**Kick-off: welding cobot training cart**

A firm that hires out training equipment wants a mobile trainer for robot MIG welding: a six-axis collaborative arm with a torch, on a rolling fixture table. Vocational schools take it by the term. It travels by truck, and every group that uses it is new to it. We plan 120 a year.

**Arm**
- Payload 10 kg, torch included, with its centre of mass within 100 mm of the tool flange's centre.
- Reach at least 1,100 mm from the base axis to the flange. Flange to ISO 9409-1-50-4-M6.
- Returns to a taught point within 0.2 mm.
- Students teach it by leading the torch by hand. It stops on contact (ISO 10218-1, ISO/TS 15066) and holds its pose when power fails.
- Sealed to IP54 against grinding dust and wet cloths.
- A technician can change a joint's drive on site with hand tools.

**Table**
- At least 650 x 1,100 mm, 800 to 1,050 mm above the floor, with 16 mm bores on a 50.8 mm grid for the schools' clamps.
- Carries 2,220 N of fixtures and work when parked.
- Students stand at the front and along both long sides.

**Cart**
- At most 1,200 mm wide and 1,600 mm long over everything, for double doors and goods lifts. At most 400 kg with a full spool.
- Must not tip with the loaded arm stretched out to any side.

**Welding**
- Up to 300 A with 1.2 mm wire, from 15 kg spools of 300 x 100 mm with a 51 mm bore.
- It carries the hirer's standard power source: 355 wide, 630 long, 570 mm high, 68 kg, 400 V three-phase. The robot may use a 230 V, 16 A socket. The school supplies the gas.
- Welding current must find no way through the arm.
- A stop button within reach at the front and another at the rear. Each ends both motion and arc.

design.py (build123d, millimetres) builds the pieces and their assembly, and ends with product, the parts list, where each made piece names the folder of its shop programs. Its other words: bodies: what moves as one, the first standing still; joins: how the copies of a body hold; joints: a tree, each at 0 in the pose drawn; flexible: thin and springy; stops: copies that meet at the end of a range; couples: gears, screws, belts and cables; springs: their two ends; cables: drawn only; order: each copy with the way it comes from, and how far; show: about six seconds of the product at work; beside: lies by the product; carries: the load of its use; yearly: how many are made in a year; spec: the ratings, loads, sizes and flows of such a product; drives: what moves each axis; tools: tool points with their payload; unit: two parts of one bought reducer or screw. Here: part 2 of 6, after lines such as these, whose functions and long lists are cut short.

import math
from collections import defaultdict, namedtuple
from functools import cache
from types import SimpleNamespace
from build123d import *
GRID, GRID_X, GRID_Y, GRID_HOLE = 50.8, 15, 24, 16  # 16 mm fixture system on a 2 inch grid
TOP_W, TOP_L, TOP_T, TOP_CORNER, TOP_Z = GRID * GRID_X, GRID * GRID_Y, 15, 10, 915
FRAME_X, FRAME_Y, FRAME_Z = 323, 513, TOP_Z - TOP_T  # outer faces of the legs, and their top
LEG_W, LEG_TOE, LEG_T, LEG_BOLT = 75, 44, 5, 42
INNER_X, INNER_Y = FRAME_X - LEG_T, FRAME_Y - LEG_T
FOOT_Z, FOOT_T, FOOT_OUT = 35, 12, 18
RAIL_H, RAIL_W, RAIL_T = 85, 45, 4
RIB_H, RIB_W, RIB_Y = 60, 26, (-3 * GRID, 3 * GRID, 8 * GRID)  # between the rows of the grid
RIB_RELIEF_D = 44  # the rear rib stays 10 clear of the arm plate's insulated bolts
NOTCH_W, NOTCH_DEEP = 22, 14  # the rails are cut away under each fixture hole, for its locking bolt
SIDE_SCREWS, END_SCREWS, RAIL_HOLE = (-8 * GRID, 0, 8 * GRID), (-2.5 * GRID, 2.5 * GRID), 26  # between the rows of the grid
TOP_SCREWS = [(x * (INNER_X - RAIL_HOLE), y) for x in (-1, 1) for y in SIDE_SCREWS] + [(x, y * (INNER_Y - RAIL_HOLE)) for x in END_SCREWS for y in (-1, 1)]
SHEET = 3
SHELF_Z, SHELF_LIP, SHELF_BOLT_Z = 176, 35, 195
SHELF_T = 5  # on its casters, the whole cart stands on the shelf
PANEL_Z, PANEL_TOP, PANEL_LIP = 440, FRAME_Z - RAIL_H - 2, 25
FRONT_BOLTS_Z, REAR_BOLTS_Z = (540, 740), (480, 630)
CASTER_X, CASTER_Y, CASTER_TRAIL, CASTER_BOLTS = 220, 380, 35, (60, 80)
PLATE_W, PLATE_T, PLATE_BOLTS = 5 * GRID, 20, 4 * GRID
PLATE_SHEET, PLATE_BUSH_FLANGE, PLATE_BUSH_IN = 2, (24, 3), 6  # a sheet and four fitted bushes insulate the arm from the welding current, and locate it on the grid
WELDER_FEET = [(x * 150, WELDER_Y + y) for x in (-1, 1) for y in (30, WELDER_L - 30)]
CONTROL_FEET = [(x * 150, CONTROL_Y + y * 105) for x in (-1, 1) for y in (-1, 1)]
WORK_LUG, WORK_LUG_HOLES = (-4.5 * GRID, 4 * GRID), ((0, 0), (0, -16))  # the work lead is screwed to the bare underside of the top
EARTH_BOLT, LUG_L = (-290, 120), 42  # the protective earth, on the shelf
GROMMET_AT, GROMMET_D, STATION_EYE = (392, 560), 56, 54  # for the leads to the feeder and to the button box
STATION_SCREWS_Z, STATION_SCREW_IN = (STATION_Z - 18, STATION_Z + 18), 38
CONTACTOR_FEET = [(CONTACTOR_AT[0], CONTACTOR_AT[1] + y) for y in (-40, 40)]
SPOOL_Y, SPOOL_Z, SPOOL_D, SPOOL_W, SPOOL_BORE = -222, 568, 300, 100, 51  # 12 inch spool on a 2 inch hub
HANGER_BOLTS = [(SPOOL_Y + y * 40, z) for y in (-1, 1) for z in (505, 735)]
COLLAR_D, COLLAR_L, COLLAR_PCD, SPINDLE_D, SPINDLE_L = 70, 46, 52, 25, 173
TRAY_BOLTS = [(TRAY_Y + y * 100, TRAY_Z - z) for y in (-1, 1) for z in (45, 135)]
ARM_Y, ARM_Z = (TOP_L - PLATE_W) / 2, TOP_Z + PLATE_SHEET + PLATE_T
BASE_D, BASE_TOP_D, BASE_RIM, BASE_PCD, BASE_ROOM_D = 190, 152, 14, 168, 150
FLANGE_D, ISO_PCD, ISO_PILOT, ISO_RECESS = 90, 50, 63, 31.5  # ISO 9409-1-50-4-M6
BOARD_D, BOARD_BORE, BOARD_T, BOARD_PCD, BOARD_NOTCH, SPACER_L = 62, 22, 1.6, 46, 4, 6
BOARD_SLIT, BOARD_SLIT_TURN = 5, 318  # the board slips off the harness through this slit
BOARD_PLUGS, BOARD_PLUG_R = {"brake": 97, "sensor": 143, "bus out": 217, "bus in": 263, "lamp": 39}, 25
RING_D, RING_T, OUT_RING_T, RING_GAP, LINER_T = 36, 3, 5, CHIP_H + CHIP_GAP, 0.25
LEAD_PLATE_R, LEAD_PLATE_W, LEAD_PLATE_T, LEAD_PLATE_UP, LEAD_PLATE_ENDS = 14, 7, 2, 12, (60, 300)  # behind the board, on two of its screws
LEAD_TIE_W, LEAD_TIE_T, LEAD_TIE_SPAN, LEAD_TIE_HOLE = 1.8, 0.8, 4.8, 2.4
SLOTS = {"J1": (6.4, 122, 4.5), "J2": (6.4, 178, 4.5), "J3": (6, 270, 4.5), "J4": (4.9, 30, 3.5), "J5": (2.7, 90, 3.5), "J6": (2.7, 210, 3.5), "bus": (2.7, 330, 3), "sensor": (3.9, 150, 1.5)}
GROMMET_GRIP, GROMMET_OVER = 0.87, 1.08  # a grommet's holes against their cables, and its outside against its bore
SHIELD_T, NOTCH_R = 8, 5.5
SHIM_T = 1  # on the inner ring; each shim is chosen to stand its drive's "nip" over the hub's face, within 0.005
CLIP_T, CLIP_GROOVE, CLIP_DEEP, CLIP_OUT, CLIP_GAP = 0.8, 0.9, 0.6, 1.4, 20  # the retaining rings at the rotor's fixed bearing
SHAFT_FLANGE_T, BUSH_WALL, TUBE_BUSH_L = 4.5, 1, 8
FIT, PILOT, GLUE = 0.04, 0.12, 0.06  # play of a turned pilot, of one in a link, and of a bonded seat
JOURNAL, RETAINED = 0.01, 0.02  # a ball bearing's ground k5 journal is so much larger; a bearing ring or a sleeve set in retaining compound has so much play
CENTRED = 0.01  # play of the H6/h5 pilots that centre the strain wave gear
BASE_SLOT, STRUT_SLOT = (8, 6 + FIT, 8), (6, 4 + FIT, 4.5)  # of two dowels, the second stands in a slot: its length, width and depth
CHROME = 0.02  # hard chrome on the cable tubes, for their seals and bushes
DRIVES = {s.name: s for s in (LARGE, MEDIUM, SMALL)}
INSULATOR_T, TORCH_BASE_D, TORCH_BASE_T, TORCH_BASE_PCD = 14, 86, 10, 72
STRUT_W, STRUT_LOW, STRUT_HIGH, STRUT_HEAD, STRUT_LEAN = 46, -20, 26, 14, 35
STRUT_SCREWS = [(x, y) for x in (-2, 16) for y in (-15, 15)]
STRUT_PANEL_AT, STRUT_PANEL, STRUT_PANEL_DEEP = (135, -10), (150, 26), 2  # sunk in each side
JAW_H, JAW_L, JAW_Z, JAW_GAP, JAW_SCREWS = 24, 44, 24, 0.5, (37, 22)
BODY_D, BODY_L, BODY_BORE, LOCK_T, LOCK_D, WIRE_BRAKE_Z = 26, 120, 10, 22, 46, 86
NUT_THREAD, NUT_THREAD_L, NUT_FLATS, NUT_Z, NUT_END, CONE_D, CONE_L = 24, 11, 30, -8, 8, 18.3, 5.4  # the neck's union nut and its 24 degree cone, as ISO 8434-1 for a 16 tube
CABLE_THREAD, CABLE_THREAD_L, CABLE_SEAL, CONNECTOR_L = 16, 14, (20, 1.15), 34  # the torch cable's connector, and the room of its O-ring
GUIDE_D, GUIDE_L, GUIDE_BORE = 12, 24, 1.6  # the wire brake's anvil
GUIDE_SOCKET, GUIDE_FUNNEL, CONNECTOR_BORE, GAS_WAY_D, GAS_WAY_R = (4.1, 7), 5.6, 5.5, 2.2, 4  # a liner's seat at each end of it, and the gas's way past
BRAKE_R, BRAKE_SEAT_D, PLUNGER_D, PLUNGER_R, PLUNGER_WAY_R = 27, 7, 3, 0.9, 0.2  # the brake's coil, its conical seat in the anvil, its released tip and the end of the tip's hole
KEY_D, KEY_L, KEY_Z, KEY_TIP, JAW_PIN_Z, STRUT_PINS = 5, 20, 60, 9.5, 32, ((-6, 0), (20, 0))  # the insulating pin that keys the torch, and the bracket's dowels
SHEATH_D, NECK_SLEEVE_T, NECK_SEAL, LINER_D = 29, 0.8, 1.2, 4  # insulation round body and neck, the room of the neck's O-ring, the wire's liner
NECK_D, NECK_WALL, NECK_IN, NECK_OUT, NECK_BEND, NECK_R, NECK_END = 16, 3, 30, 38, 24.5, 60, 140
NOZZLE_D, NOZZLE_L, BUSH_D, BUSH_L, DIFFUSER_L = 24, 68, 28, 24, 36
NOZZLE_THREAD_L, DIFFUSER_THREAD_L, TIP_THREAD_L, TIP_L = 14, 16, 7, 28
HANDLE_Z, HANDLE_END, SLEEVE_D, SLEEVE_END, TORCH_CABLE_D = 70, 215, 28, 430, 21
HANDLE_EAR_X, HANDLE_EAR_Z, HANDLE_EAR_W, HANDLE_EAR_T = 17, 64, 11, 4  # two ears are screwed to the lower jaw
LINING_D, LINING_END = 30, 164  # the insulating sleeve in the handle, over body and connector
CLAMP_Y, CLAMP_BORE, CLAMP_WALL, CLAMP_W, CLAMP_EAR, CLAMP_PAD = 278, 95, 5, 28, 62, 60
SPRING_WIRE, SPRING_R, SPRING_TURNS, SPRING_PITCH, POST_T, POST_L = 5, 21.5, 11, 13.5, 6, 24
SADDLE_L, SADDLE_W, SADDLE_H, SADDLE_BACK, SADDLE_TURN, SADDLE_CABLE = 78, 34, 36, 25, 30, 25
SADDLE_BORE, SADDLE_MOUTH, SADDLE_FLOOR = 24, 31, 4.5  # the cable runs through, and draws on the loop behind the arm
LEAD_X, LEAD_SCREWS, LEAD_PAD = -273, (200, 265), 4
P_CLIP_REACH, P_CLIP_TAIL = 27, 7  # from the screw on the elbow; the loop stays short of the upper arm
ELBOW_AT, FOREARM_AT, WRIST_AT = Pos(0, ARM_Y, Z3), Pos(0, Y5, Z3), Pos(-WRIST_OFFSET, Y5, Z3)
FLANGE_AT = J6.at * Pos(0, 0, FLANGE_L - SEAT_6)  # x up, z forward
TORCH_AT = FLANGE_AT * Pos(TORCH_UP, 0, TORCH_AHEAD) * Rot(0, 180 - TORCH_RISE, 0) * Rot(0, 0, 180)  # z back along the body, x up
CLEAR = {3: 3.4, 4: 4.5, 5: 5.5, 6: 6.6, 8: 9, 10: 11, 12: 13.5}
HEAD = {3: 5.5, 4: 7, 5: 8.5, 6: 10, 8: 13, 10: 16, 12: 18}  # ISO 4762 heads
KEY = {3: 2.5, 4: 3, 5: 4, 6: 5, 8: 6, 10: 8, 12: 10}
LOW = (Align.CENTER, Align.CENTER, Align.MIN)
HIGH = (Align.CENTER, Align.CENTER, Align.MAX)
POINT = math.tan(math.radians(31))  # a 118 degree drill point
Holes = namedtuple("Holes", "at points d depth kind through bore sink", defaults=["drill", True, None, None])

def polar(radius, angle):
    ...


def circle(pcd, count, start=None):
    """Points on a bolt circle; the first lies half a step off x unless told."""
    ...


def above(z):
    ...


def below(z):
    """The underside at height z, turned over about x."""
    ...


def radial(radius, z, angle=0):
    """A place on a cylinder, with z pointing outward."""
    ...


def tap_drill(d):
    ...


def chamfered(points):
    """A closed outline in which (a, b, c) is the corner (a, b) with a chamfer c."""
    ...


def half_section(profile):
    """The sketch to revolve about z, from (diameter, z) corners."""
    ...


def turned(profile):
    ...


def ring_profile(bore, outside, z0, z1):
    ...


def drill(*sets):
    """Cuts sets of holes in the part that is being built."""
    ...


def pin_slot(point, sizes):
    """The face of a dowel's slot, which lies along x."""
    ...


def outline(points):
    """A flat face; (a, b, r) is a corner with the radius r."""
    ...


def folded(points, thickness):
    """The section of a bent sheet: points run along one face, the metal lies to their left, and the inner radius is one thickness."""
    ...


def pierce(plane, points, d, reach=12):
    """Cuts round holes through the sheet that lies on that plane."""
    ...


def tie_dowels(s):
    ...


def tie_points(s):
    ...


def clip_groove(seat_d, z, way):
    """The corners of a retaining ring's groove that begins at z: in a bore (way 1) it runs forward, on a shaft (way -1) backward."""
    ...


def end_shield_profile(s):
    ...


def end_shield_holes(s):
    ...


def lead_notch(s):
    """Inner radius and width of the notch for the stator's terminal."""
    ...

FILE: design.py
@cache
def make_end_shield(size):
    s = DRIVES[size]
    inner, width = lead_notch(s)
    with BuildPart() as part:
        revolve(half_section(end_shield_profile(s)), Axis.Z)
        with BuildSketch(Plane.XY.offset(s.shield_z)):
            with Locations((inner + 20, 0)):
                RectangleRounded(40, width, NOTCH_R)
        extrude(amount=SHIELD_T + 2, mode=Mode.SUBTRACT)
        drill(*end_shield_holes(s))
    return part.part


def rotor_journals(s):
    """Diameter, start and end of the two ground bearing seats."""
    return [(s.front[0], s.stator_z - 3, s.front_z), (s.rear[0], s.board_z + RING_GAP + RING_T, s.motor_z + 2)]


def rotor_shaft_profile(s, over=JOURNAL, grooved=True):
    """The input seal runs on the flange's hardened rim; the nose holds the tube's seal, and the tail the tube's bush."""
    (front, front_start, front_end), (rear, step, rear_end) = rotor_journals(s)
    bore, flange, nose, tail = s.tube_d + 1, s.input_seal[0] + over - JOURNAL, s.flex_z + 5, s.board_z + RING_GAP
    (_, seal_d, seal_w), bush_d, back = s.tube_seal, s.tube_d + 2 * BUSH_WALL, s.flex_z - SHAFT_FLANGE_T
    groove = clip_groove(front + over, front_end - s.front[2], -1) if grooved else ()
    return [(bore, nose - seal_w), (seal_d, nose - seal_w), (seal_d, nose, 0.3), (front - CENTRED, nose, 0.5), (front - CENTRED, s.flex_z), (flange, s.flex_z, 0.3), (flange, back, 0.7),
            (front + 3, back, 0.8), (front + 3, front_end), (front + over, front_end), *groove, (front + over, front_start, 0.2), (front - 1, front_start), (front - 1, rear_end),
            (rear + over, rear_end), (rear + over, step), (rear - 0.4, step), (rear - 0.4, tail), (bush_d, tail, 0.2), (bush_d, tail + TUBE_BUSH_L), (bore, tail + TUBE_BUSH_L)]


def rotor_shaft_holes(s):
    return [Holes(above(s.flex_z), circle(*s.wave_screws[2:]), s.wave_screws[0], SHAFT_FLANGE_T + 1, "tap")]


@cache
def make_rotor_shaft(size):
    s = DRIVES[size]
    with BuildPart() as part:
        revolve(half_section(rotor_shaft_profile(s)), Axis.Z)
        drill(*rotor_shaft_holes(s))
    return part.part


def cable_tube_holes(s):
    """The set screw's point enters here, so that the output encoder ring always goes back at the same angle."""
    return [Holes(radial(s.tube_d / 2, s.end_z + OUT_RING_T / 2, 180), [(0, 0)], 2, 1.5)]


@cache
def make_cable_tube(size):
    """Ground all over and hard chromed, for its seal and its bush."""
    s = DRIVES[size]
    with BuildPart() as part:
        revolve(half_section(ring_profile(s.tube_d - 2, s.tube_d - FIT - 2 * CHROME, s.end_z, s.race_z)), Axis.Z)
        drill(*cable_tube_holes(s))
    return part.part


BOARD_HOLES = circle(BOARD_PCD, 3, 60)


@cache
def make_joint_board():
    with BuildPart() as part:
        with BuildSketch():
            Circle(BOARD_D / 2)
            Circle(BOARD_BORE / 2, mode=Mode.SUBTRACT)
            with Locations((BOARD_D / 2, 0)):
                Circle(BOARD_NOTCH, mode=Mode.SUBTRACT)
            with Locations(*BOARD_HOLES):
                Circle(1.6, mode=Mode.SUBTRACT)
            Rectangle(BOARD_D, BOARD_SLIT, BOARD_SLIT_TURN, (Align.MIN, Align.CENTER), Mode.SUBTRACT)
        extrude(amount=BOARD_T)
    return part.part


LEAD_PLATE_HOLES = [polar(BOARD_PCD / 2, angle) for angle in LEAD_PLATE_ENDS]


def lead_tie_at(plug):
    """On the lead plate, in line with one of the board's sockets."""
    return Rot(0, 0, BOARD_PLUGS[plug]) * Pos(LEAD_PLATE_R, 0)


@cache
def make_lead_plate():
    """The leads that come out of the tube are tied to it, so that a joint's twist never reaches their plugs. It is open at one side, to slip off the harness."""
    first, last = LEAD_PLATE_ENDS
    with BuildPart() as part:
        with BuildSketch():
            SlotArc(Edge.make_circle(LEAD_PLATE_R, start_angle=first, end_angle=last), LEAD_PLATE_W)
            for angle in LEAD_PLATE_ENDS:
                with Locations(polar((LEAD_PLATE_R + BOARD_PCD / 2) / 2, angle)):
                    SlotCenterToCenter(BOARD_PCD / 2 - LEAD_PLATE_R, LEAD_PLATE_W + 1, rotation=angle)
        extrude(amount=LEAD_PLATE_T)
        pierce(Plane.XY, LEAD_PLATE_HOLES, CLEAR[3])
        for plug in ("sensor", "bus out", "bus in"):
            pierce(Plane(lead_tie_at(plug)), [(0, side * LEAD_TIE_SPAN / 2) for side in (-1, 1)], LEAD_TIE_HOLE)
    return part.part


# ================================================================ drives: bought pieces
@cache
def make_ring(bore, outside, width):
    """Seals, washers, spacers, magnet rings and the shims of bearings."""
    with BuildPart() as part:
        revolve(half_section(ring_profile(bore, outside, 0, width)), Axis.Z)
    return part.part


def make_inner_race(bore, outside, width):
    track = (bore + outside) / 2 - 2.2
    return make_round((bore, 0, 0.3), (track, 0), (track, width), (bore, width, 0.3))


def make_outer_race(bore, outside, width):
    track = (bore + outside) / 2 - 2.1
    return make_round((track, 0), (outside, 0, 0.3), (outside, width, 0.3), (track, width))


@cache
def make_roller_ring(size, inner):
    """The rings of a crossed roller bearing, with its rollers drawn as a ridge on the inner one."""
    bore, outside, width = DRIVES[size].cross
    pitch, roller = (bore + outside) / 2, width / 4
    vee = lambda d: [(d, 0), (d, width / 2 - roller), (d + 2 * roller, width / 2), (d, width / 2 + roller), (d, width)]
    with BuildPart() as part:
        revolve(half_section([*vee(pitch - 0.05), (bore, width, 0.3), (bore, 0, 0.3)] if inner else [*vee(pitch + 0.05), (outside, width, 0.3), (outside, 0, 0.3)]), Axis.Z)
    return part.part


@cache
def make_circular_spline(size):
    s = DRIVES[size]
    bore, rear = s.flex_d + 0.2, s.flex_z + 2
    with BuildPart() as part:
        revolve(half_section([(bore, s.flex_z), (s.spigot_d, s.flex_z), (s.spigot_d, rear), (s.spline_d, rear), (s.spline_d, s.spline_z), (s.spigot_d, s.spline_z),
                              (s.spigot_d, s.spline_z + 2), (bore, s.spline_z + 2)]), Axis.Z)
        drill(Holes(above(s.spline_z), tie_points(s) + tie_dowels(s), CLEAR[s.tie_screws[0]], s.spline_w + 1))
    return part.part


@cache
def make_flexspline(size):
    s = DRIVES[size]
    with BuildPart() as part:
        revolve(half_section([(s.boss_bore, -1), (s.boss_d, -1), (s.boss_d, -3), (s.flex_d, -3, 0.5), (s.flex_d, s.flex_z), (s.flex_d - 1.6, s.flex_z), (s.flex_d - 1.6, -3.8),
                              (s.boss_d, -3.8), (s.boss_d, -1 - s.boss_t), (s.boss_bore, -1 - s.boss_t)]), Axis.Z)
        drill(Holes(above(-1), circle(*s.hub_screws[2:]), s.hub_screws[0], s.boss_t + 1, "tap"))
    return part.part


@cache
def make_wave_generator(size):
    s = DRIVES[size]
    with BuildPart() as part:
        revolve(half_section(ring_profile(s.front[0], s.flex_d - 1.7, s.flex_z, s.flex_z + s.wave_w)), Axis.Z)
        drill(Holes(above(s.flex_z + s.wave_w), circle(*s.wave_screws[2:]), CLEAR[s.wave_screws[0]], s.wave_w + 1))
    return part.part


def plug_at(s):
    """The mouth of the stator's socket."""
    return Pos(s.plug_r, 0, s.motor_z - 6 - s.plug.socket[2])


def plug_nose(plug):
    """One corner is cut off, so that it goes in one way only."""
    a, b = plug.nose[0] / 2, plug.nose[1] / 2
    return outline(chamfered([(-a, -b), (a, -b), (a, b, 1.6), (-a, b)]))


@cache
def make_stator(size):
    """The wound ring, with its terminal and keyed socket."""
    s = DRIVES[size]
    rear, inner = s.stator_z - s.stator_l, s.stator_d / 2 - 6
    with BuildPart() as part:
        revolve(half_section(ring_profile(s.rotor_d + 1, s.stator_d, rear, s.stator_z)), Axis.Z)
        with Locations((inner + 2.5, 0, rear)):
            Box(5, 7, 8, align=HIGH)
        with Locations((inner + 2, 0, s.motor_z - 1)):
            Box(s.plug_r - inner, 10, 5.5, align=(Align.MIN, Align.CENTER, Align.MAX))
        with Locations(plug_at(s)):
            Box(*s.plug.socket, align=LOW)
        extrude(plug_at(s) * plug_nose(s.plug), amount=s.plug.nose[2], mode=Mode.SUBTRACT)
    return part.part


@cache
def make_motor_plug(plug):
    with BuildPart() as part:
        extrude(plug_nose(plug), amount=plug.nose[2])
        Box(*plug.body, align=HIGH)
    return part.part


@cache
def make_earth_tag():
    """A ring terminal for M3, bent up; its barrel stands at y = 5."""
    with BuildPart() as part:
        with BuildSketch():
            with Locations((0, 1.8)):
                SlotOverall(9.6, 6, rotation=90)
            Circle(1.6, mode=Mode.SUBTRACT)
        extrude(amount=0.8)
        with Locations((0, 5)):
            Cylinder(1.5, 6, align=LOW)
    return part.part


def make_rotor(size):
    s = DRIVES[size]
    return make_ring(s.front[0] - 1 + GLUE, s.rotor_d, s.stator_l - 6)


def brake_disc_d(s):
    return s.brake_screws[2] - 8


def brake_bolts(s):
    return circle(*s.brake_screws[2:], 90)


@cache
def make_brake_body(size):
    s = DRIVES[size]
    front, bore, pocket = s.shield_z + 1, s.rear[0] + 7, brake_disc_d(s) + 1
    d, length = s.brake_screws[:2]
    with BuildPart() as part:
        revolve(half_section([(bore, front), (s.brake_d, front), (s.brake_d, s.brake_z), (bore, s.brake_z), (bore, front - 4.6), (pocket, front - 4.6), (pocket, front - 2), (bore, front - 2)]), Axis.Z)
        drill(Holes(below(s.brake_z), [(x, -y) for x, y in brake_bolts(s)], CLEAR[d], s.brake_l + 1, bore=(HEAD[d] + 0.5, d + 0.5)), Holes(below(s.brake_z), BOARD_HOLES, 3, 6, "tap", False))
    return part.part


@cache
def make_brake_disc(size):
    """The lined disc slides on the splines of its hub; both are drawn as one."""
    s = DRIVES[size]
    front, hub = s.shield_z + 1, s.rear[0] + 6
    with BuildPart() as part:
        revolve(half_section([(s.rear[0] + GLUE, front), (hub, front), (hub, front - 2.1), (brake_disc_d(s), front - 2.1), (brake_disc_d(s), front - 4.5), (hub, front - 4.5),
                              (hub, front - 10), (s.rear[0] + GLUE, front - 10)]), Axis.Z)
    return part.part


@cache
def make_output_ring(size):
    """A magnet ring on a hub with a set screw, so that it comes off before the board."""
    s = DRIVES[size]
    with BuildPart() as part:
        revolve(half_section(ring_profile(s.tube_d, RING_D, 0, OUT_RING_T)), Axis.Z)
        drill(Holes(radial(RING_D / 2, OUT_RING_T / 2, 180), [(0, 0)], 3, (RING_D - s.tube_d) / 2 + 1, "tap"))
    return part.part


def make_cable_liner(size):
    """It keeps the twisting harness off the edges of tube and hub."""
    s = DRIVES[size]
    return make_round(*ring_profile(s.tube_d - 2 - FIT - 2 * LINER_T, s.tube_d - 2 - FIT, s.end_z - 0.5, s.pilot_z))


@cache
def make_harness_grommet(size):
    """It is pressed into the torque sensor and grips each cable in a hole of its own, so that a joint's twist never reaches the gauge's pads."""
    s = DRIVES[size]
    with BuildPart() as part:
        with BuildSketch():
            Circle(round(GROMMET_OVER * s.boss_bore, 1) / 2)
            for radius, angle, d in map(SLOTS.get, s.harness):
                with Locations(polar(radius, angle)):
                    Circle(round(GROMMET_GRIP * d, 1) / 2, mode=Mode.SUBTRACT)
        extrude(amount=s.beam_z - s.pilot_z)
        chamfer(part.edges().filter_by(GeomType.CIRCLE).sort_by(lambda edge: edge.radius)[-2:], 1)
    return part.part


@cache
def make_lead_tie(d):
    """Drawn tight through two holes of the lead plate and over a lead; its head is left off."""
    loop = lambda out: outline([(side * (LEAD_TIE_SPAN / 2 - LEAD_TIE_T / 2 + out), z, *corner) for side, z, corner in
                                ((-1, -out, ()), (1, -out, ()), (1, LEAD_PLATE_T + d + out, (d / 2 + out,)), (-1, LEAD_PLATE_T + d + out, (d / 2 + out,)))])
    with BuildPart() as part:
        extrude(Plane.YZ * loop(LEAD_TIE_T), amount=LEAD_TIE_W / 2, both=True)
        extrude(Plane.YZ * loop(0), amount=LEAD_TIE_W, both=True, mode=Mode.SUBTRACT)
    return part.part


def make_bearing_shim(size):
    s = DRIVES[size]
    return make_ring(s.cross[0] + 0.1, s.cross[0] + 4, SHIM_T + s.nip)


def make_shaft_seal(bore, outside, width):
    """A radial lip seal, with its press fit."""
    return make_ring(bore, outside + 0.3, width)


@cache
def make_clip(bore, outside):
    """A retaining ring of one turn of flat wire, with its gap."""
    with BuildPart() as part:
        revolve(half_section(ring_profile(bore, outside, 0, CLIP_T)), Axis.Z, 360 - CLIP_GAP)
    return part.part


def make_shaft_clip(d):
    return make_clip(d + JOURNAL - 2 * CLIP_DEEP, d + 2 * CLIP_OUT)


def make_bore_clip(d):
    return make_clip(d - 2 * CLIP_OUT, d + RETAINED + 2 * CLIP_DEEP)


def foil_radius(s):
    return (s.hub_screws[2] + HEAD[s.hub_screws[0]]) / 2 + 1.5


@cache
def make_gauge_foil(size):
    """A ring of film with a strain gauge on each of the four beams."""
    s = DRIVES[size]
    with BuildPart() as part:
        with BuildSketch():
            Rectangle(s.rim_d - 3, s.beam_w - 2)
            Rectangle(s.beam_w - 2, s.rim_d - 3)
            Circle(foil_radius(s) + 4)
            Circle(foil_radius(s), mode=Mode.SUBTRACT)
        extrude(amount=0.4)
    return part.part


# ================================================================ standard parts
def key_socket(d, top, depth):
    extrude(Plane.XY.offset(top) * Face(Wire.make_polygon(circle(d / math.cos(math.pi / 6), 6))), amount=depth, dir=(0, 0, -1), mode=Mode.SUBTRACT)


@cache
def make_cap_screw(d, length):  # ISO 4762
    with BuildPart() as part:
        revolve(half_section([(0, -length), (d, -length, 0.12 * d), (d, 0), (HEAD[d], 0), (HEAD[d], d, 0.1 * d), (0, d)]), Axis.Z)
        key_socket(KEY[d], d, 0.55 * d)
    return part.part


@cache
def make_button_screw(d, length):  # ISO 7380
    head, high = {3: 5.7, 4: 7.6, 5: 9.5, 6: 10.5, 8: 14}[d], 0.55 * d
    with BuildPart() as part:
        revolve(half_section([(0, -length), (d, -length, 0.1 * d), (d, 0), (head, 0), (head, 0.15 * high), (0.85 * head, 0.55 * high), (0.5 * head, high), (0, high)]), Axis.Z)
        key_socket(0.6 * d, high, 0.35 * d)
    return part.part


@cache
def make_sunk_screw(d, length):  # ISO 10642
    with BuildPart() as part:
        revolve(half_section([(0, -length), (d, -length, 0.1 * d), (d, -0.62 * d), (2.24 * d, 0), (0, 0)]), Axis.Z)
        key_socket(0.6 * d, 0, 0.4 * d)
    return part.part


@cache
def make_thin_nut(d, flats):  # ISO 4035
    with BuildPart() as part:
        with BuildSketch():
            RegularPolygon(flats / 2, 6, major_radius=False)
            Circle(d / 2, mode=Mode.SUBTRACT)
        extrude(amount=d / 2)
    return part.part


@cache
def make_lock_nut(d):  # ISO 7040
    flats, hexagon, high = {5: (8, 4.7, 6.2), 6: (10, 5.2, 7), 8: (13, 6.8, 9.2), 12: (18, 10.8, 14.4)}[d]
    with BuildPart() as part:
        with BuildSketch():
            RegularPolygon(flats / 2, 6, major_radius=False)
        extrude(amount=hexagon)
        Cylinder(0.47 * flats, high, align=LOW)
        pierce(Plane.XY, [(0, 0)], d, high + 1)
    return part.part


@cache
def make_o_ring(bore, cord):
    with BuildPart() as part:
        Torus((bore + cord) / 2, cord / 2)
    return part.part


@cache
def make_dowel(d, length):  # ISO 2338
    with BuildPart() as part:
        revolve(half_section([(0, 0), (d, 0, 0.3), (d, length, 0.3), (0, length)]), Axis.Z)
    return part.part


def make_pull_dowel(d, length):  # ISO 8735
    return make_round((0, 0), (d, 0, 0.3), (d, length, 0.3), (3, length), (3, length / 2), (0, length / 2))


@cache
def make_set_screw(d, length):  # ISO 4026
    with BuildPart() as part:
        revolve(half_section([(0, -length), (d, -length, 0.12 * d), (d, 0), (0, 0)]), Axis.Z)
        key_socket(d / 2, 0, 0.6 * d)
    return part.part


@cache
def make_round(*profile):
    """A bought piece that is round, from its (diameter, z) corners."""
    with BuildPart() as part:
        revolve(half_section(profile), Axis.Z)
    return part.part


# ================================================================ torch
TORCH_BASE_BOLTS = [polar(TORCH_BASE_PCD / 2, a) for a in (60, 120, 240, 300)]
STRUT_Z = INSULATOR_T + TORCH_BASE_T
JAW_BOLTS = [(y * JAW_SCREWS[0] / 2, JAW_Z + JAW_L / 2 + z * JAW_SCREWS[1] / 2) for y in (-1, 1) for z in (-1, 1)]
NOZZLE_AT = TORCH_AT * Pos(0, 0, -NECK_OUT) * Rot(0, 180 + NECK_BEND, 0) * Pos(0, 0, NECK_END)  # the neck's end, z toward the arc


def insulator_profile():  # its spigot fits the recess of ISO 9409-1-50-4-M6
    return [(12, -4), (ISO_RECESS - 0.1, -4, 0.5), (ISO_RECESS - 0.1, 0), (TORCH_BASE_D, 0, 1), (TORCH_BASE_D, INSULATOR_T, 0.5), (20, INSULATOR_T, 0.5), (20, INSULATOR_T - 4), (12, INSULATOR_T - 4)]


def insulator_holes():
    top = above(INSULATOR_T)
    return [Holes(top, circle(ISO_PCD, 4), CLEAR[6], INSULATOR_T + 1, bore=(11, 8)), Holes(top, TORCH_BASE_BOLTS, 5, INSULATOR_T + 1, "tap"),
            Holes(below(0), [(-ISO_PCD / 2, 0)], 6, 6, "ream", False), Holes(top, [(TORCH_BASE_PCD / 2, 0)], 4, 4.5, "ream", False)]


@cache
def make_torch_insulator():
    with BuildPart() as part:
        revolve(half_section(insulator_profile()), Axis.Z)
        drill(*insulator_holes())
    return part.part


def torch_base_profile():
    return [(0, INSULATOR_T - 3), (19.9, INSULATOR_T - 3, 0.5), (19.9, INSULATOR_T), (TORCH_BASE_D, INSULATOR_T, 0.5), (TORCH_BASE_D, STRUT_Z, 2), (0, STRUT_Z)]


def torch_base_holes():
    return [Holes(above(STRUT_Z), TORCH_BASE_BOLTS, CLEAR[5], TORCH_BASE_T + 1), Holes(below(INSULATOR_T), STRUT_SCREWS, CLEAR[5], TORCH_BASE_T + 1, bore=(9.5, 6)),
            Holes(above(STRUT_Z), STRUT_PINS[:1], 4, 4, "ream", False), Holes(below(INSULATOR_T), [(TORCH_BASE_PCD / 2, 0)], 4, 4, "ream", False)]


@cache
def make_torch_base():
    with BuildPart() as part:
        revolve(half_section(torch_base_profile()), Axis.Z)
        drill(*torch_base_holes())
        extrude(above(STRUT_Z) * pin_slot(STRUT_PINS[1], STRUT_SLOT), amount=-STRUT_SLOT[2], mode=Mode.SUBTRACT)
    return part.part


STRUT_AT = FLANGE_AT * Plane((0, 0, 0), (0, 0, 1), (0, 1, 0)).location * Rot(0, 0, STRUT_LEAN)  # x along the strut
JAW_FRAME = Plane((0, 0, 0), (0, 1, 0), (1, 0, 0)).location  # on the torch: x across, y along the body, z up


def strut_outline():
    corner = lambda at, x, z: tuple((STRUT_AT.inverse() * at * Pos(x, 0, z)).position)[:2]
    return [corner(FLANGE_AT, STRUT_LOW, STRUT_Z), (*corner(TORCH_AT, -JAW_H - STRUT_HEAD, JAW_Z), 6), corner(TORCH_AT, -JAW_H, JAW_Z), corner(TORCH_AT, -JAW_H, JAW_Z + JAW_L),
            corner(FLANGE_AT, STRUT_HIGH, STRUT_Z)]


def strut_holes():
    foot, head = STRUT_AT.inverse() * FLANGE_AT * below(STRUT_Z), STRUT_AT.inverse() * TORCH_AT * JAW_FRAME * above(-JAW_H)
    return [Holes(foot, STRUT_SCREWS, 5, 9.5, "tap", False), Holes(head, JAW_BOLTS, 5, 8.5, "tap", False), Holes(foot, STRUT_PINS, 4, 4.5, "ream", False),
            Holes(head, [(0, JAW_PIN_Z)], 4, 4, "ream", False), Holes(head, [(0, KEY_Z)], KEY_D, 6, "ream", False)]


@cache
def make_torch_strut():
    with BuildPart() as part:
        extrude(outline(strut_outline()), amount=STRUT_W / 2, both=True)
        for z in (-STRUT_W / 2, STRUT_W / 2):
            with BuildSketch(Plane.XY.offset(z)):
                with Locations(STRUT_PANEL_AT):
                    SlotOverall(*STRUT_PANEL)
            extrude(amount=STRUT_PANEL_DEEP, both=True, mode=Mode.SUBTRACT)
        drill(*strut_holes())
    return part.part


EAR_SEATS = [Pos(HANDLE_EAR_X, 0) * radial(STRUT_W / 2, HANDLE_EAR_Z - JAW_Z, angle) for angle in (90, 270)]  # on a jaw's sides


def jaw_holes():
    back = Plane((JAW_H, 0, 0), (0, 1, 0), (1, 0, 0)).location
    return [Holes(back, [(y, z - JAW_Z) for y, z in JAW_BOLTS], CLEAR[5], JAW_H), Holes(back, [(0, JAW_PIN_Z - JAW_Z)], 4, 4.5, "ream", False), Holes(back, [(0, KEY_Z - JAW_Z)], KEY_D, 11, "ream"),
            *[Holes(at, [(0, 0)], 4, 9.5, "tap", False) for at in EAR_SEATS]]


@cache
def make_torch_jaw():
    with BuildPart() as part:
        with BuildSketch():
            with Locations((JAW_GAP, 0)):
                Rectangle(JAW_H - JAW_GAP, STRUT_W, align=(Align.MIN, Align.CENTER))
            Circle(SHEATH_D / 2, mode=Mode.SUBTRACT)
        extrude(amount=JAW_L)
        drill(*jaw_holes())
    return part.part


def sheath_profile():  # between the live body and the jaws
    return [(BODY_D + GLUE, LOCK_T, 0.3), (SHEATH_D, LOCK_T, 0.3), (SHEATH_D, HANDLE_Z, 0.3), (BODY_D + GLUE, HANDLE_Z, 0.3)]


def sheath_holes():
    return [Holes(radial(SHEATH_D / 2, KEY_Z, 180), [(0, 0)], KEY_D + 0.3, 3)]


@cache
def make_body_insulator():
    with BuildPart() as part:
        revolve(half_section(sheath_profile()), Axis.Z)
        drill(*sheath_holes())
    return part.part

def lining_profile():
    """It slides on the body, and stands clear of the connector behind it."""
    return [(BODY_D + 0.1, HANDLE_Z, 0.3), (LINING_D, HANDLE_Z, 0.3), (LINING_D, LINING_END, 0.5), (BODY_D + 0.5, LINING_END, 0.3), (BODY_D + 0.5, BODY_L), (BODY_D + 0.1, BODY_L)]


def lining_holes():
    return [Holes(radial(LINING_D / 2, WIRE_BRAKE_Z), [(0, 0)], CLEAR[8], 4)]


@cache
def make_connector_sleeve():
    """It lies between the welding current and the handle's switches with their leads."""
    with BuildPart() as part:
        revolve(half_section(lining_profile()), Axis.Z)
        drill(*lining_holes())
    return part.part


NECK_SCREW_Z, GUIDE_Z = (NUT_THREAD_L + LOCK_T) / 2, WIRE_BRAKE_Z - GUIDE_L / 2


def torch_body_profile(threaded=True):
    """Cone and thread for the neck in front; behind, the seat of the wire guide and the thread, face and O-ring room for the cable's connector."""
    seal_d, seal_deep = CABLE_SEAL
    core, tapped_to = tap_drill(CABLE_THREAD), BODY_L - CABLE_THREAD_L - 2
    relief = [(NUT_THREAD, NUT_THREAD_L - 2.65), (NUT_THREAD - 2.2, NUT_THREAD_L - 2.65), (NUT_THREAD - 2.2, NUT_THREAD_L)] if threaded else [(NUT_THREAD, NUT_THREAD_L)]
    thread = [(CABLE_THREAD, BODY_L - seal_deep), (CABLE_THREAD, tapped_to), (core, tapped_to)] if threaded else [(core, BODY_L - seal_deep)]
    return [(CONE_D, 0), (NUT_THREAD, 0, 1), *relief, (BODY_D, NUT_THREAD_L, 0.3), (BODY_D, BODY_L, 0.5), (seal_d, BODY_L), (seal_d, BODY_L - seal_deep), *thread, (core, tapped_to - 4),
            (GUIDE_D, tapped_to - 4), (GUIDE_D, GUIDE_Z), (BODY_BORE, GUIDE_Z), (BODY_BORE, NECK_IN + NECK_SEAL), (NECK_D + 0.1, NECK_IN + NECK_SEAL), (NECK_D + 0.1, CONE_L)]


def torch_body_holes():
    return [Holes(radial(BODY_D / 2, NECK_SCREW_Z), [(0, 0)], 5, 7, "tap"), Holes(radial(BODY_D / 2, WIRE_BRAKE_Z), [(0, 0)], 8, 9, "tap"),
            Holes(radial(BODY_D / 2, KEY_Z, 180), [(0, 0)], KEY_D, BODY_D / 2 - KEY_TIP + 0.5, "ream", False)]


GUIDE_R = (GUIDE_D - 0.1) / 2


def wire_guide_profile():
    """A socket for a liner at each end, whose floor funnels the wire into the bore."""
    half, (socket, deep) = GUIDE_L / 2, GUIDE_SOCKET
    end = [(GUIDE_BORE, half - deep - (socket - GUIDE_BORE) / 2 * POINT), (socket, half - deep), (socket, half, (GUIDE_FUNNEL - socket) / 2), (2 * GUIDE_R, half, 0.3)]
    return [(p[0], -p[1], *p[2:]) for p in end] + end[::-1]


def wire_guide_holes():
    """Four ways for the gas; the seat of the brake's nose, and the plunger's way, which ends well below the top of the wire."""
    return [Holes(above(GUIDE_L / 2), [polar(GAS_WAY_R, angle) for angle in (90, 150, 210, 270)], GAS_WAY_D, GUIDE_L + 0.5),
            Holes(radial(GUIDE_R, 0), [(0, 0)], PLUNGER_D + 0.2, GUIDE_R - PLUNGER_WAY_R, through=False, sink=BRAKE_SEAT_D)]


@cache
def make_wire_guide():
    with BuildPart() as part:
        revolve(half_section(wire_guide_profile()), Axis.Z)
        drill(*wire_guide_holes())
    return part.part


@cache
def make_cable_connector():
    """Crimped on the cable's copper and gas tube; its collar is screwed hard onto the torch body's end."""
    with BuildPart() as part:
        revolve(half_section([(CONNECTOR_BORE, -CABLE_THREAD_L), (CABLE_THREAD, -CABLE_THREAD_L, 1), (CABLE_THREAD, 0), (25, 0), (25, 2), (21, 2), (21, 10), (24, 10), (24, CONNECTOR_L, 1),
                              (TORCH_CABLE_D, CONNECTOR_L), (TORCH_CABLE_D, 12), (CONNECTOR_BORE, 12, 1)]), Axis.Z)
        with BuildSketch(Plane.XY.offset(2)):
            RegularPolygon(11, 6, major_radius=False, rotation=30)
            Circle(10, mode=Mode.SUBTRACT)
        extrude(amount=8)
    return part.part


@cache
def make_neck_nut():
    with BuildPart() as part:
        with BuildSketch(Plane.XY.offset(NUT_Z)):
            RegularPolygon(NUT_FLATS / 2, 6, major_radius=False)
        extrude(amount=NUT_END - NUT_Z)
        revolve(half_section([(0, NUT_Z), (NECK_D + 0.3, NUT_Z), (NECK_D + 0.3, NUT_Z + 4), (NUT_THREAD, NUT_Z + 4), (NUT_THREAD, NUT_END), (0, NUT_END)]), Axis.Z, mode=Mode.SUBTRACT)
    return part.part


def make_neck_ring():
    """The nut drives it into the body's cone, which closes it on the neck: it centres the neck and carries the current."""
    return make_round((NECK_D, NUT_Z + 4), (21, NUT_Z + 4), (21, -1), (CONE_D, -1), (CONE_D, 0), (CONE_D - 4 * (CONE_D - NECK_D - 0.1) / CONE_L, 4), (NECK_D, 4))


def make_nut_boot():
    return make_round((NECK_D + 2 * NECK_SLEEVE_T, NUT_Z - 2), (40, NUT_Z - 2, 2), (40, NUT_THREAD_L), (34, NUT_THREAD_L), (34, NUT_Z), (NECK_D + 2 * NECK_SLEEVE_T, NUT_Z))


@cache
def make_torch_body():
    with BuildPart() as part:
        revolve(half_section(torch_body_profile()), Axis.Z)
        drill(*torch_body_holes())
    return part.part


def neck_lock_profile():
    return [(BODY_D + 0.1, NUT_THREAD_L, 0.3), (LOCK_D, NUT_THREAD_L, 1), (LOCK_D, LOCK_T, 1), (BODY_D + 0.1, LOCK_T, 0.5)]


def neck_lock_holes():
    return [Holes(radial(LOCK_D / 2, NECK_SCREW_Z), [(0, 0)], CLEAR[5], 12)]


@cache
def make_neck_collar():
    with BuildPart() as part:
        revolve(half_section(neck_lock_profile()), Axis.Z)
        drill(*neck_lock_holes())
    return part.part


NECK_TAP = DIFFUSER_THREAD_L + 3


def neck_end(z):
    """A point on the neck's last leg, in the torch's frame."""
    return (TORCH_AT.inverse() * NOZZLE_AT * above(z)).position


def neck_tube(bore, outside, start, end):
    with BuildPart() as part:
        with BuildLine() as path:
            FilletPolyline((0, 0, start), (0, 0, -NECK_OUT), neck_end(end), radius=NECK_R)
        with BuildSketch(Plane.XY.offset(start)):
            Circle(outside / 2)
            Circle(bore / 2, mode=Mode.SUBTRACT)
        sweep(path=path.wire())
    return part.part


def neck_holes():  # the neck screw's cone point sits in this dimple and keys the bend
    return [Holes(radial(NECK_D / 2, NECK_SCREW_Z), [(0, 0)], 4, 0.4, through=False)]


@cache
def make_torch_neck():
    with BuildPart() as part:
        add(neck_tube(NECK_D - 2 * NECK_WALL, NECK_D, NECK_IN, 0))
        add(Solid.make_cylinder(6, NECK_TAP).moved(TORCH_AT.inverse() * NOZZLE_AT * above(-NECK_TAP)), mode=Mode.SUBTRACT)  # M12 for the diffuser
        drill(*neck_holes())
    return part.part


@cache
def make_neck_sleeve():
    with BuildPart() as part:
        add(neck_tube(NECK_D, NECK_D + 2 * NECK_SLEEVE_T, NUT_Z - 0.5, -BUSH_L))
    return part.part


def nozzle_bush_profile():  # pushed on the neck and shut in by the diffuser's flange; a brass ferrule with M20 x 1.5 takes the nozzle
    return [(NECK_D - 0.03, -BUSH_L, 0.5), (BUSH_D, -BUSH_L, 2), (BUSH_D, 0, 0.5), (20, 0), (20, NOZZLE_THREAD_L, 1), (14.2, NOZZLE_THREAD_L), (14.2, 0), (NECK_D - 0.03, 0)]


@cache
def make_nozzle_bush():
    with BuildPart() as part:
        revolve(half_section(nozzle_bush_profile()), Axis.Z)
    return part.part


def nozzle_profile():
    return [(20, 0), (NOZZLE_D, 0, 0.3), (NOZZLE_D, NOZZLE_L - 18), (NOZZLE_D - 4, NOZZLE_L, 0.3), (16, NOZZLE_L),
            (16, NOZZLE_L - 18 + 1.25 * POINT), (18.5, NOZZLE_L - 18), (18.5, NOZZLE_THREAD_L + 3), (20, NOZZLE_THREAD_L + 3)]


@cache
def make_gas_nozzle():
    with BuildPart() as part:
        revolve(half_section(nozzle_profile()), Axis.Z)
    return part.part


def diffuser_profile():
    return [(5, -DIFFUSER_THREAD_L), (12, -DIFFUSER_THREAD_L, 1.2), (12, -3.15), (9.5, -3.15), (9.5, 0), (14, 0), (14, NOZZLE_THREAD_L + 0.1), (17, NOZZLE_THREAD_L + 0.1), (17, 18), (12, 20), (12, DIFFUSER_L, 0.5),
            (6, DIFFUSER_L), (6, DIFFUSER_L - 9), (5, DIFFUSER_L - 9)]


def diffuser_holes():
    return [Holes(radial(6, 23.5, angle), [(0, 0)], 2, 5) for angle in (0, 90, 180, 270)]


@cache
def make_gas_diffuser():
    with BuildPart() as part:
        revolve(half_section(diffuser_profile()), Axis.Z)
        drill(*diffuser_holes())
    return part.part


HANDLE_ROWS = ((HANDLE_Z, 22, 22, 0), (95, 24, 23, 0), (125, 27, 23, -2), (155, 25, 22, -1), (190, 20, 19, 0), (HANDLE_END, 17, 17, 0))  # along, half height, half width, drop
TEACH_KEYS, TEACH_D, TEACH_SEAT, TEACH_DEEP = (140, 162), 12, 33, 15  # each switch: its bush, the radius of its seat and its depth behind it
ENABLE_Z, ENABLE_D, ENABLE_SEAT, ENABLE_DEEP = 150, 16, 39, 21
BRAKE_LEAD_Z, LEAD_R, LEAD_WAY_W = 124.5, 19, 8  # the hole for the wire brake's lead, and the channels in which the leads run outside the insulating sleeve
HANDLE_WELL_Z, HANDLE_WELL_D = 129, 7  # a shallow well in each side


@cache
def make_torch_handle():
    with BuildPart() as part:
        for z, high, wide, drop in HANDLE_ROWS:
            with BuildSketch(Plane.XY.offset(z)):
                with Locations((drop, 0)):
                    Ellipse(high + 0.5, wide)
        loft()
        with BuildSketch(Plane.YZ.offset(14)):  # the pad stays clear of the wire brake's coil
            with Locations((0, 96)):
                RectangleRounded(28, 46, 6)
        extrude(amount=BRAKE_R - 15)
        with BuildSketch(Plane.YZ.offset(14)):
            with Locations((0, sum(TEACH_KEYS) / 2)):
                SlotCenterToCenter(TEACH_KEYS[1] - TEACH_KEYS[0], TEACH_D + 9, rotation=90)
        extrude(amount=TEACH_SEAT - 14)
        add(turned([(0, 14 - ENABLE_SEAT), (ENABLE_D + 12, 14 - ENABLE_SEAT), (ENABLE_D + 8, 0, 1), (0, 0)]).moved(radial(ENABLE_SEAT, ENABLE_Z, 180)))
        inner, outer, tip = STRUT_W / 2, STRUT_W / 2 + HANDLE_EAR_T, HANDLE_EAR_Z - HANDLE_EAR_W / 2
        ear = [(inner, HANDLE_Z, 1), (inner, tip), (outer, tip, 2), (outer, HANDLE_Z + 6, 6), (12, HANDLE_Z + 36)]
        extrude(Plane.YZ.offset(-HANDLE_EAR_X) * outline(ear + [(-p[0], *p[1:]) for p in ear[::-1]]), amount=HANDLE_EAR_W / 2, both=True)
        pierce(Plane.XZ, [(-HANDLE_EAR_X, HANDLE_EAR_Z)], CLEAR[4], outer + 1)
        seat = HANDLE_END - 20
        revolve(half_section([(0, HANDLE_Z - 1), (LINING_D + 0.3, HANDLE_Z - 1), (LINING_D + 0.3, LINING_END), (LINING_D - 3, LINING_END), (SLEEVE_D - 4, seat),
                              (SLEEVE_D, seat), (SLEEVE_D, HANDLE_END + 1), (0, HANDLE_END + 1)]), Axis.Z, mode=Mode.SUBTRACT)
        channel = [(LEAD_R + 2, BRAKE_LEAD_Z - 3), (LEAD_R + 2, LINING_END + 8), (11, seat)]
        extrude(Plane.XZ * outline(channel + [(-x, z) for x, z in channel[::-1]]), amount=LEAD_WAY_W / 2, both=True, mode=Mode.SUBTRACT)
        drill(Holes(radial(BRAKE_R, WIRE_BRAKE_Z), [(0, 0)], 10, 16), *[Holes(radial(TEACH_SEAT, z), [(0, 0)], TEACH_D + 0.2, TEACH_SEAT - 10) for z in TEACH_KEYS],
              Holes(radial(ENABLE_SEAT, ENABLE_Z, 180), [(0, 0)], ENABLE_D + 0.2, ENABLE_SEAT - 10), Holes(radial(BRAKE_R, BRAKE_LEAD_Z), [(0, 0)], 3, 8),
              *[Holes(radial(23, HANDLE_WELL_Z, angle), [(0, 0)], HANDLE_WELL_D, 2, through=False) for angle in (90, 270)])
    return part.part


def make_panel_switch(d, deep, high):
    """Body and terminals behind the seat, bezel and key in front of it."""
    return make_round((0, -deep), (d, -deep, 0.5), (d, 0), (d + 4, 0), (d + 4, 2, 0.7), (d - 1, 2), (d - 1, high, 1), (0, high))


def make_wire_brake():
    """Coil, insulating nose and ceramic plunger, released. The nose's cone seats in the wire guide, which it clocks and which alone sets its height.
    The plunger meets a 1.2 wire on the far side of the guide's bore after 0.5 of its 0.8 stroke."""
    tip, apex = PLUNGER_R - BRAKE_R, GUIDE_R - BRAKE_SEAT_D / 2 - BRAKE_R
    return make_round((0, tip), (PLUNGER_D, tip, 0.6), (PLUNGER_D, apex + 2), (4, apex + 2), (6.6, apex + 3.3), (6.6, apex + 4), (8, apex + 4.7), (8, 0), (22, 0), (22, 14, 2), (0, 14))


# ================================================================ cable holder on the forearm
CLAMP_AT = FOREARM_AT * Pos(0, CLAMP_Y + CLAMP_W / 2, 0) * Rot(90, 0, 0)  # y up
POST_AT = FOREARM_AT * Pos(0, CLAMP_Y, CLAMP_PAD)
SPRING_H = SPRING_TURNS * SPRING_PITCH + SPRING_WIRE
SADDLE_AT = POST_AT * above(2 * POST_T + SPRING_H) * Rot(0, 0, SADDLE_TURN)
EAR_T = 9


def clamp_holes(upper):
    top = lambda y: Plane((0, y, CLAMP_W / 2), (1, 0, 0), (0, 1, 0)).location
    ears = [(-CLAMP_EAR, 0), (CLAMP_EAR, 0)]
    return [Holes(top(EAR_T), ears, CLEAR[5], EAR_T), Holes(top(CLAMP_PAD), [(0, 0)], 6, 14, "tap")] if upper else [Holes(top(EAR_T), ears, 5, EAR_T + 1, "tap")]


@cache
def clamp_section(upper):
    with BuildSketch() as sketch:
        Circle(CLAMP_BORE / 2 + CLAMP_WALL)
        RectangleRounded(2 * CLAMP_EAR + 12, 2 * EAR_T, 2)
        if upper:
            RectangleRounded(44, 2 * CLAMP_PAD, 3)
        fillet([v for v in sketch.vertices() if abs(Vector(v).length - CLAMP_BORE / 2 - CLAMP_WALL) < 0.01 and abs(v.Y) > 1], 5.5)
        Circle(CLAMP_BORE / 2, mode=Mode.SUBTRACT)
        split(bisect_by=Plane.XZ.offset(-0.5), keep=Keep.BOTTOM)
    return sketch.sketch


@cache
def make_arm_clamp(upper):
    with BuildPart() as part:
        extrude(clamp_section(upper), amount=CLAMP_W)
        drill(*clamp_holes(upper))
    return part.part


def spring_post_profile(lower):
    grip, top = 2 * SPRING_R - SPRING_WIRE + 0.08, POST_T + POST_L
    bore = [(11, top), (11, 11), (CLEAR[6], 11), (CLEAR[6], 0)] if lower else [(0, top), (0, 0)]
    return [(2 * SPRING_R + SPRING_WIRE, 0, 0.5), (2 * SPRING_R + SPRING_WIRE, POST_T, 0.5), (grip, POST_T), (grip, top, 2), *bore]


COIL_LOCK = radial(SPRING_R - SPRING_WIRE / 2 + 0.04, POST_T + SPRING_WIRE + SPRING_PITCH / 2 + HEAD[4] / 2 + 0.3, 180)  # a screw's head over the end coil


def spring_post_holes(lower):
    return [Holes(COIL_LOCK, [(0, 0)], 4, 9.5, "tap", False)] + [Holes(below(0), [(0, 0)], 6, 12, "tap", False)] * (not lower)


@cache
def make_spring_post(lower):
    with BuildPart() as part:
        revolve(half_section(spring_post_profile(lower)), Axis.Z)
        drill(*spring_post_holes(lower))
    return part.part


@cache
def make_cable_spring():
    with BuildPart() as part:
        with BuildLine():
            coil = Helix(SPRING_PITCH, SPRING_TURNS * SPRING_PITCH, SPRING_R)
        with BuildSketch(Plane(coil @ 0, z_dir=coil % 0)):
            Circle(SPRING_WIRE / 2)
        sweep(path=coil, is_frenet=True)
    return part.part


@cache
def make_cable_saddle():
    """A fairlead with bell mouths: the torch cable is threaded in with its feeder end first, and runs through it. The slot passes only the control leads."""
    eye_l = SADDLE_L - 14
    with BuildPart() as part:
        with BuildSketch(Plane.YZ.offset(-SADDLE_BACK)):
            with Locations((0, SADDLE_CABLE / 2)):
                RectangleRounded(SADDLE_W, SADDLE_CABLE, 1.5)
        extrude(amount=eye_l)
        with BuildSketch(Plane.YZ.offset(-SADDLE_BACK)):
            with Locations((0, 4)):
                RectangleRounded(SADDLE_W, 8, 1.5)
        extrude(amount=SADDLE_L)
        with BuildSketch(Plane.YZ.offset(-SADDLE_BACK)):
            with Locations((0, SADDLE_CABLE)):
                Circle(SADDLE_MOUTH / 2 + 2.5)
        extrude(amount=eye_l)
        with BuildSketch(Plane((-SADDLE_BACK, 0, SADDLE_CABLE))):
            with BuildLine():
                ThreePointArc((0, SADDLE_MOUTH / 2), (eye_l / 2, SADDLE_BORE / 2), (eye_l, SADDLE_MOUTH / 2))
                Polyline((eye_l, SADDLE_MOUTH / 2), (eye_l, 0), (0, 0), (0, SADDLE_MOUTH / 2))
            make_face()
        revolve(axis=Axis((0, 0, SADDLE_CABLE), (1, 0, 0)), mode=Mode.SUBTRACT)
        with Locations((0, 0, SADDLE_CABLE)):
            Box(2 * SADDLE_L, TORCH_CABLE_D - 4, SADDLE_H, align=LOW, mode=Mode.SUBTRACT)
        drill(Holes(above(SADDLE_CABLE), [(0, 0)], CLEAR[6], SADDLE_CABLE + 1, bore=(13, SADDLE_CABLE - SADDLE_FLOOR)))
    return part.part


@cache
def make_lead_holder():
    """A plate with a slot in which a lead is parked; x points forward."""
    low, high = LEAD_SCREWS
    with BuildPart() as part:
        extrude(outline([(-14, low - 55, 4), (80, low - 55, 4), (80, low + 42, 4), (14, low + 42, 4), (14, low + 56, 4), (60, low + 56, 4), (60, high + 18, 4), (-14, high + 18, 4)]), amount=SHEET)
        pierce(Plane.XY, [(0, y) for y in LEAD_SCREWS], CLEAR[5])
    return part.part


@cache
def make_cable_clip():
    with BuildPart() as part:
        with BuildSketch(Plane.XZ):
            with Locations((-P_CLIP_REACH, 0)):
                Rectangle(P_CLIP_REACH + P_CLIP_TAIL, 1.5, align=Align.MIN)
            with Locations((-P_CLIP_REACH, 9)):
                Circle(9)
                Circle(7.5, mode=Mode.SUBTRACT)
        extrude(amount=6, both=True)
        pierce(Plane.XY, [(0, 0)], CLEAR[4])
    return part.part


# ================================================================ cart
def grid_points():
    return [((i - (GRID_X - 1) / 2) * GRID, (j - (GRID_Y - 1) / 2) * GRID) for j in range(GRID_Y) for i in range(GRID_X)]


def square(pitch_x, pitch_y):
    return [(x * pitch_x / 2, y * pitch_y / 2) for x in (-1, 1) for y in (-1, 1)]


def top_holes():
    lug = [(WORK_LUG[0] + x, WORK_LUG[1] + y) for x, y in WORK_LUG_HOLES]
    return [Holes(below(0), [(x, -y) for x, y in TOP_SCREWS + lug], 6, 10, "tap", False)]


def grid_holes():
    return Holes(above(TOP_T), grid_points(), GRID_HOLE, TOP_T + 1, "ream")


@cache
def table_blank():
    edge = outline([(x * TOP_W / 2, y * TOP_L / 2, TOP_CORNER) for x, y in ((-1, -1), (1, -1), (1, 1), (-1, 1))]).outer_wire()
    return Face(edge, [Wire.make_circle(GRID_HOLE / 2, Plane((x, y, 0))) for x, y in grid_points()])


@cache
def make_table_top():  # cold-blacked and oiled, so that it conducts, where such tops are nitrided
    with BuildPart() as part:
        extrude(table_blank(), amount=TOP_T, dir=(0, 0, 1), clean=False)
        drill(*top_holes())
    return part.part


def arm_plate_holes():
    top = above(PLATE_T)
    return [Holes(top, square(PLATE_BOLTS, PLATE_BOLTS), GRID_HOLE, PLATE_T + 1, "ream", sink=27), Holes(top, circle(BASE_PCD, 4), 8, PLATE_T + 1, "tap"), Holes(top, circle(BASE_PCD, 2, 90), 6, PLATE_T + 1, "ream")]


@cache
def make_arm_plate():
    with BuildPart() as part:
        with BuildSketch():
            RectangleRounded(PLATE_W, PLATE_W, 6)
        extrude(amount=PLATE_T)
        drill(*arm_plate_holes())
    return part.part


@cache
def make_plate_sheet():
    with BuildPart() as part:
        with BuildSketch():
            RectangleRounded(PLATE_W, PLATE_W, 6)
        extrude(amount=PLATE_SHEET)
        pierce(Plane.XY, square(PLATE_BOLTS, PLATE_BOLTS), GRID_HOLE + 0.5)
    return part.part


def plate_bush_profile():
    (flange, thick), top = PLATE_BUSH_FLANGE, TOP_T + PLATE_SHEET + PLATE_BUSH_IN
    return [(12.5, -thick), (flange, -thick, 0.5), (flange, 0), (GRID_HOLE - FIT, 0), (GRID_HOLE - FIT, top, 0.5), (12.5, top)]


@cache
def make_plate_bush():
    with BuildPart() as part:
        revolve(half_section(plate_bush_profile()), Axis.Z)
    return part.part


# Holes of each leg above the shelf, as (distance from the corner, height, diameter): in the flange along -x, and in the one along +y.
PANEL_BOLTS = lambda heights: [(LEG_BOLT, z, CLEAR[8]) for z in heights]
STATION_HOLES = [(STATION_SCREW_IN, z, CLEAR[5]) for z in STATION_SCREWS_Z]
LEG_HOLES = {"front right": (PANEL_BOLTS(FRONT_BOLTS_Z[1:]), PANEL_BOLTS(FRONT_BOLTS_Z)), "rear right": (PANEL_BOLTS(REAR_BOLTS_Z), PANEL_BOLTS(REAR_BOLTS_Z)),
             "rear left": (PANEL_BOLTS(REAR_BOLTS_Z), STATION_HOLES), "front left": ([], STATION_HOLES)}
CORNERS = {name: Pos(x * FRAME_X, y * FRAME_Y, 0) * Rot(0, 0, 90 * k) for k, (name, (x, y)) in enumerate(zip(LEG_HOLES, ((1, -1), (1, 1), (-1, 1), (-1, -1))))}


@cache
def make_leg(corner):
    toe = FOOT_Z + FOOT_T
    with BuildPart() as part:
        extrude(Plane.XY.offset(toe) * folded([(-LEG_W, 0), (0, 0), (0, LEG_W)], LEG_T), amount=FRAME_Z - toe)
        for plane, side, holes in zip((Plane.XZ, Plane.YZ), (-1, 1), LEG_HOLES[corner]):
            extrude(plane * outline([(side * LEG_TOE, toe), (side * LEG_W, SHELF_Z), (side * LEG_W, toe)]), amount=2 * LEG_T, both=True, mode=Mode.SUBTRACT)
            for along, z, d in holes + PANEL_BOLTS([SHELF_BOLT_Z]):
                pierce(plane, [(side * along, z)], d)
    return part.part


def foot_plate_outline():
    reach = LEG_TOE + 5
    return outline([(-reach, -4, 2), (14, -reach, 14), (reach, -14, 14), (4, reach, 2), (-4.5, reach, 2), (-4.5, 4.5, 5), (-reach, 4.5, 2)])


def foot_plate_holes():
    return [Holes(above(FOOT_T), [(FOOT_OUT, -FOOT_OUT)], 12, FOOT_T + 1, "tap")]


@cache
def make_foot_plate():
    with BuildPart() as part:
        extrude(foot_plate_outline(), amount=FOOT_T)
        drill(*foot_plate_holes())
    return part.part


@cache
def make_rail(side):
    """An angle under the top: the long one at each side, or the short one at each end."""
    half = INNER_Y - 6 if side else INNER_X - RAIL_W - 0.5
    under_holes = {point[side] for point in grid_points() if abs(point[side]) < half}
    with BuildPart() as part:
        extrude(Plane.YZ * folded([(RAIL_W, 0), (0, 0), (0, -RAIL_H)], RAIL_T), amount=half, both=True)
        with BuildSketch(Plane.XZ):
            with Locations(*[(x, 0) for x in sorted(under_holes)]):
                RectangleRounded(NOTCH_W, 2 * NOTCH_DEEP, 4)
        extrude(amount=RAIL_W + 1, both=True, mode=Mode.SUBTRACT)
        pierce(Plane.XY, [(x, RAIL_HOLE) for x in (SIDE_SCREWS if side else END_SCREWS)], 8)  # M6, with room for the frame's welding error
    return part.part


@cache
def make_rib():
    half = INNER_X - RAIL_T
    with BuildPart() as part:
        extrude(Plane.YZ * folded([(RIB_W, 0), (0, 0), (0, -RIB_H)], RAIL_T), amount=half, both=True)
        with Locations(*[(side * half, 0, 0) for side in (-1, 1)]):
            Box(2 * (RAIL_W - RAIL_T + 0.5), 3 * RIB_W, 6 * RAIL_T, mode=Mode.SUBTRACT)
        pierce(Plane.XY, [(side * PLATE_BOLTS / 2, RIB_Y[-1] + RIB_W / 2 - ARM_Y + PLATE_BOLTS / 2) for side in (-1, 1)], RIB_RELIEF_D)
    return part.part


CASTERS = [(x * CASTER_X, y * CASTER_Y) for y in (-1, 1) for x in (-1, 1)]


def shelf_lip_holes():
    """They lie so near the bends that they are drilled after folding."""
    lips = [(turn, INNER_X, FRAME_Y) for turn in (0, 180)] + [(turn, INNER_Y, FRAME_X) for turn in (90, 270)]
    return [Holes(radial(out, SHELF_BOLT_Z - SHELF_Z, turn), [(0, end * (across - LEG_BOLT)) for end in (-1, 1)], CLEAR[8], SHELF_T + 1) for turn, out, across in lips]


@cache
def folded_shelf():
    with BuildPart() as part:
        for plane, across, along in ((Plane.XZ, INNER_X, INNER_Y), (Plane.YZ, INNER_Y, INNER_X)):
            extrude(plane * folded([(-across, SHELF_LIP), (-across, 0), (across, 0), (across, SHELF_LIP)], SHELF_T), amount=along - 2 * SHELF_T - 3, both=True)
        pierce(Plane.XY, [(x + u, y + v) for x, y in CASTERS for u, v in square(*CASTER_BOLTS)] + WELDER_FEET + CONTROL_FEET + CONTACTOR_FEET + [EARTH_BOLT], CLEAR[8])
    return part.part


@cache
def make_shelf():
    with BuildPart() as part:
        add(folded_shelf())
        drill(*shelf_lip_holes())
    return part.part


SPINDLE_BOLTS = [(SPOOL_Y + y, SPOOL_Z + z) for y, z in circle(COLLAR_PCD, 3, 90)]


@cache
def make_side_panel():
    with BuildPart() as part:
        extrude(Plane.XZ * folded([(-PANEL_LIP, PANEL_Z), (0, PANEL_Z), (0, PANEL_TOP), (-PANEL_LIP, PANEL_TOP)], SHEET), amount=INNER_Y - 8, both=True)
        legs = [(side * (FRAME_Y - LEG_BOLT), z) for side, heights in ((-1, FRONT_BOLTS_Z), (1, REAR_BOLTS_Z)) for z in heights]
        pierce(Plane.YZ, legs + HANGER_BOLTS + SPINDLE_BOLTS + TRAY_BOLTS, CLEAR[8])
        pierce(Plane.YZ, [GROMMET_AT], GROMMET_D)
    return part.part


@cache
def make_rear_panel():
    with BuildPart() as part:
        extrude(Plane.XZ * folded([(0, PANEL_Z + 10), (0, PANEL_TOP - 8), (-PANEL_LIP, PANEL_TOP - 8)], SHEET), amount=INNER_X - 20, both=True)
        pierce(Plane.YZ, [(side * (FRAME_X - LEG_BOLT), z) for side in (-1, 1) for z in REAR_BOLTS_Z], CLEAR[8])
        with BuildSketch(Plane.YZ):
            with Locations((0, 700)), GridLocations(150, 24, 3, 5):
                SlotOverall(120, 9)
        extrude(amount=10, both=True, mode=Mode.SUBTRACT)
    return part.part
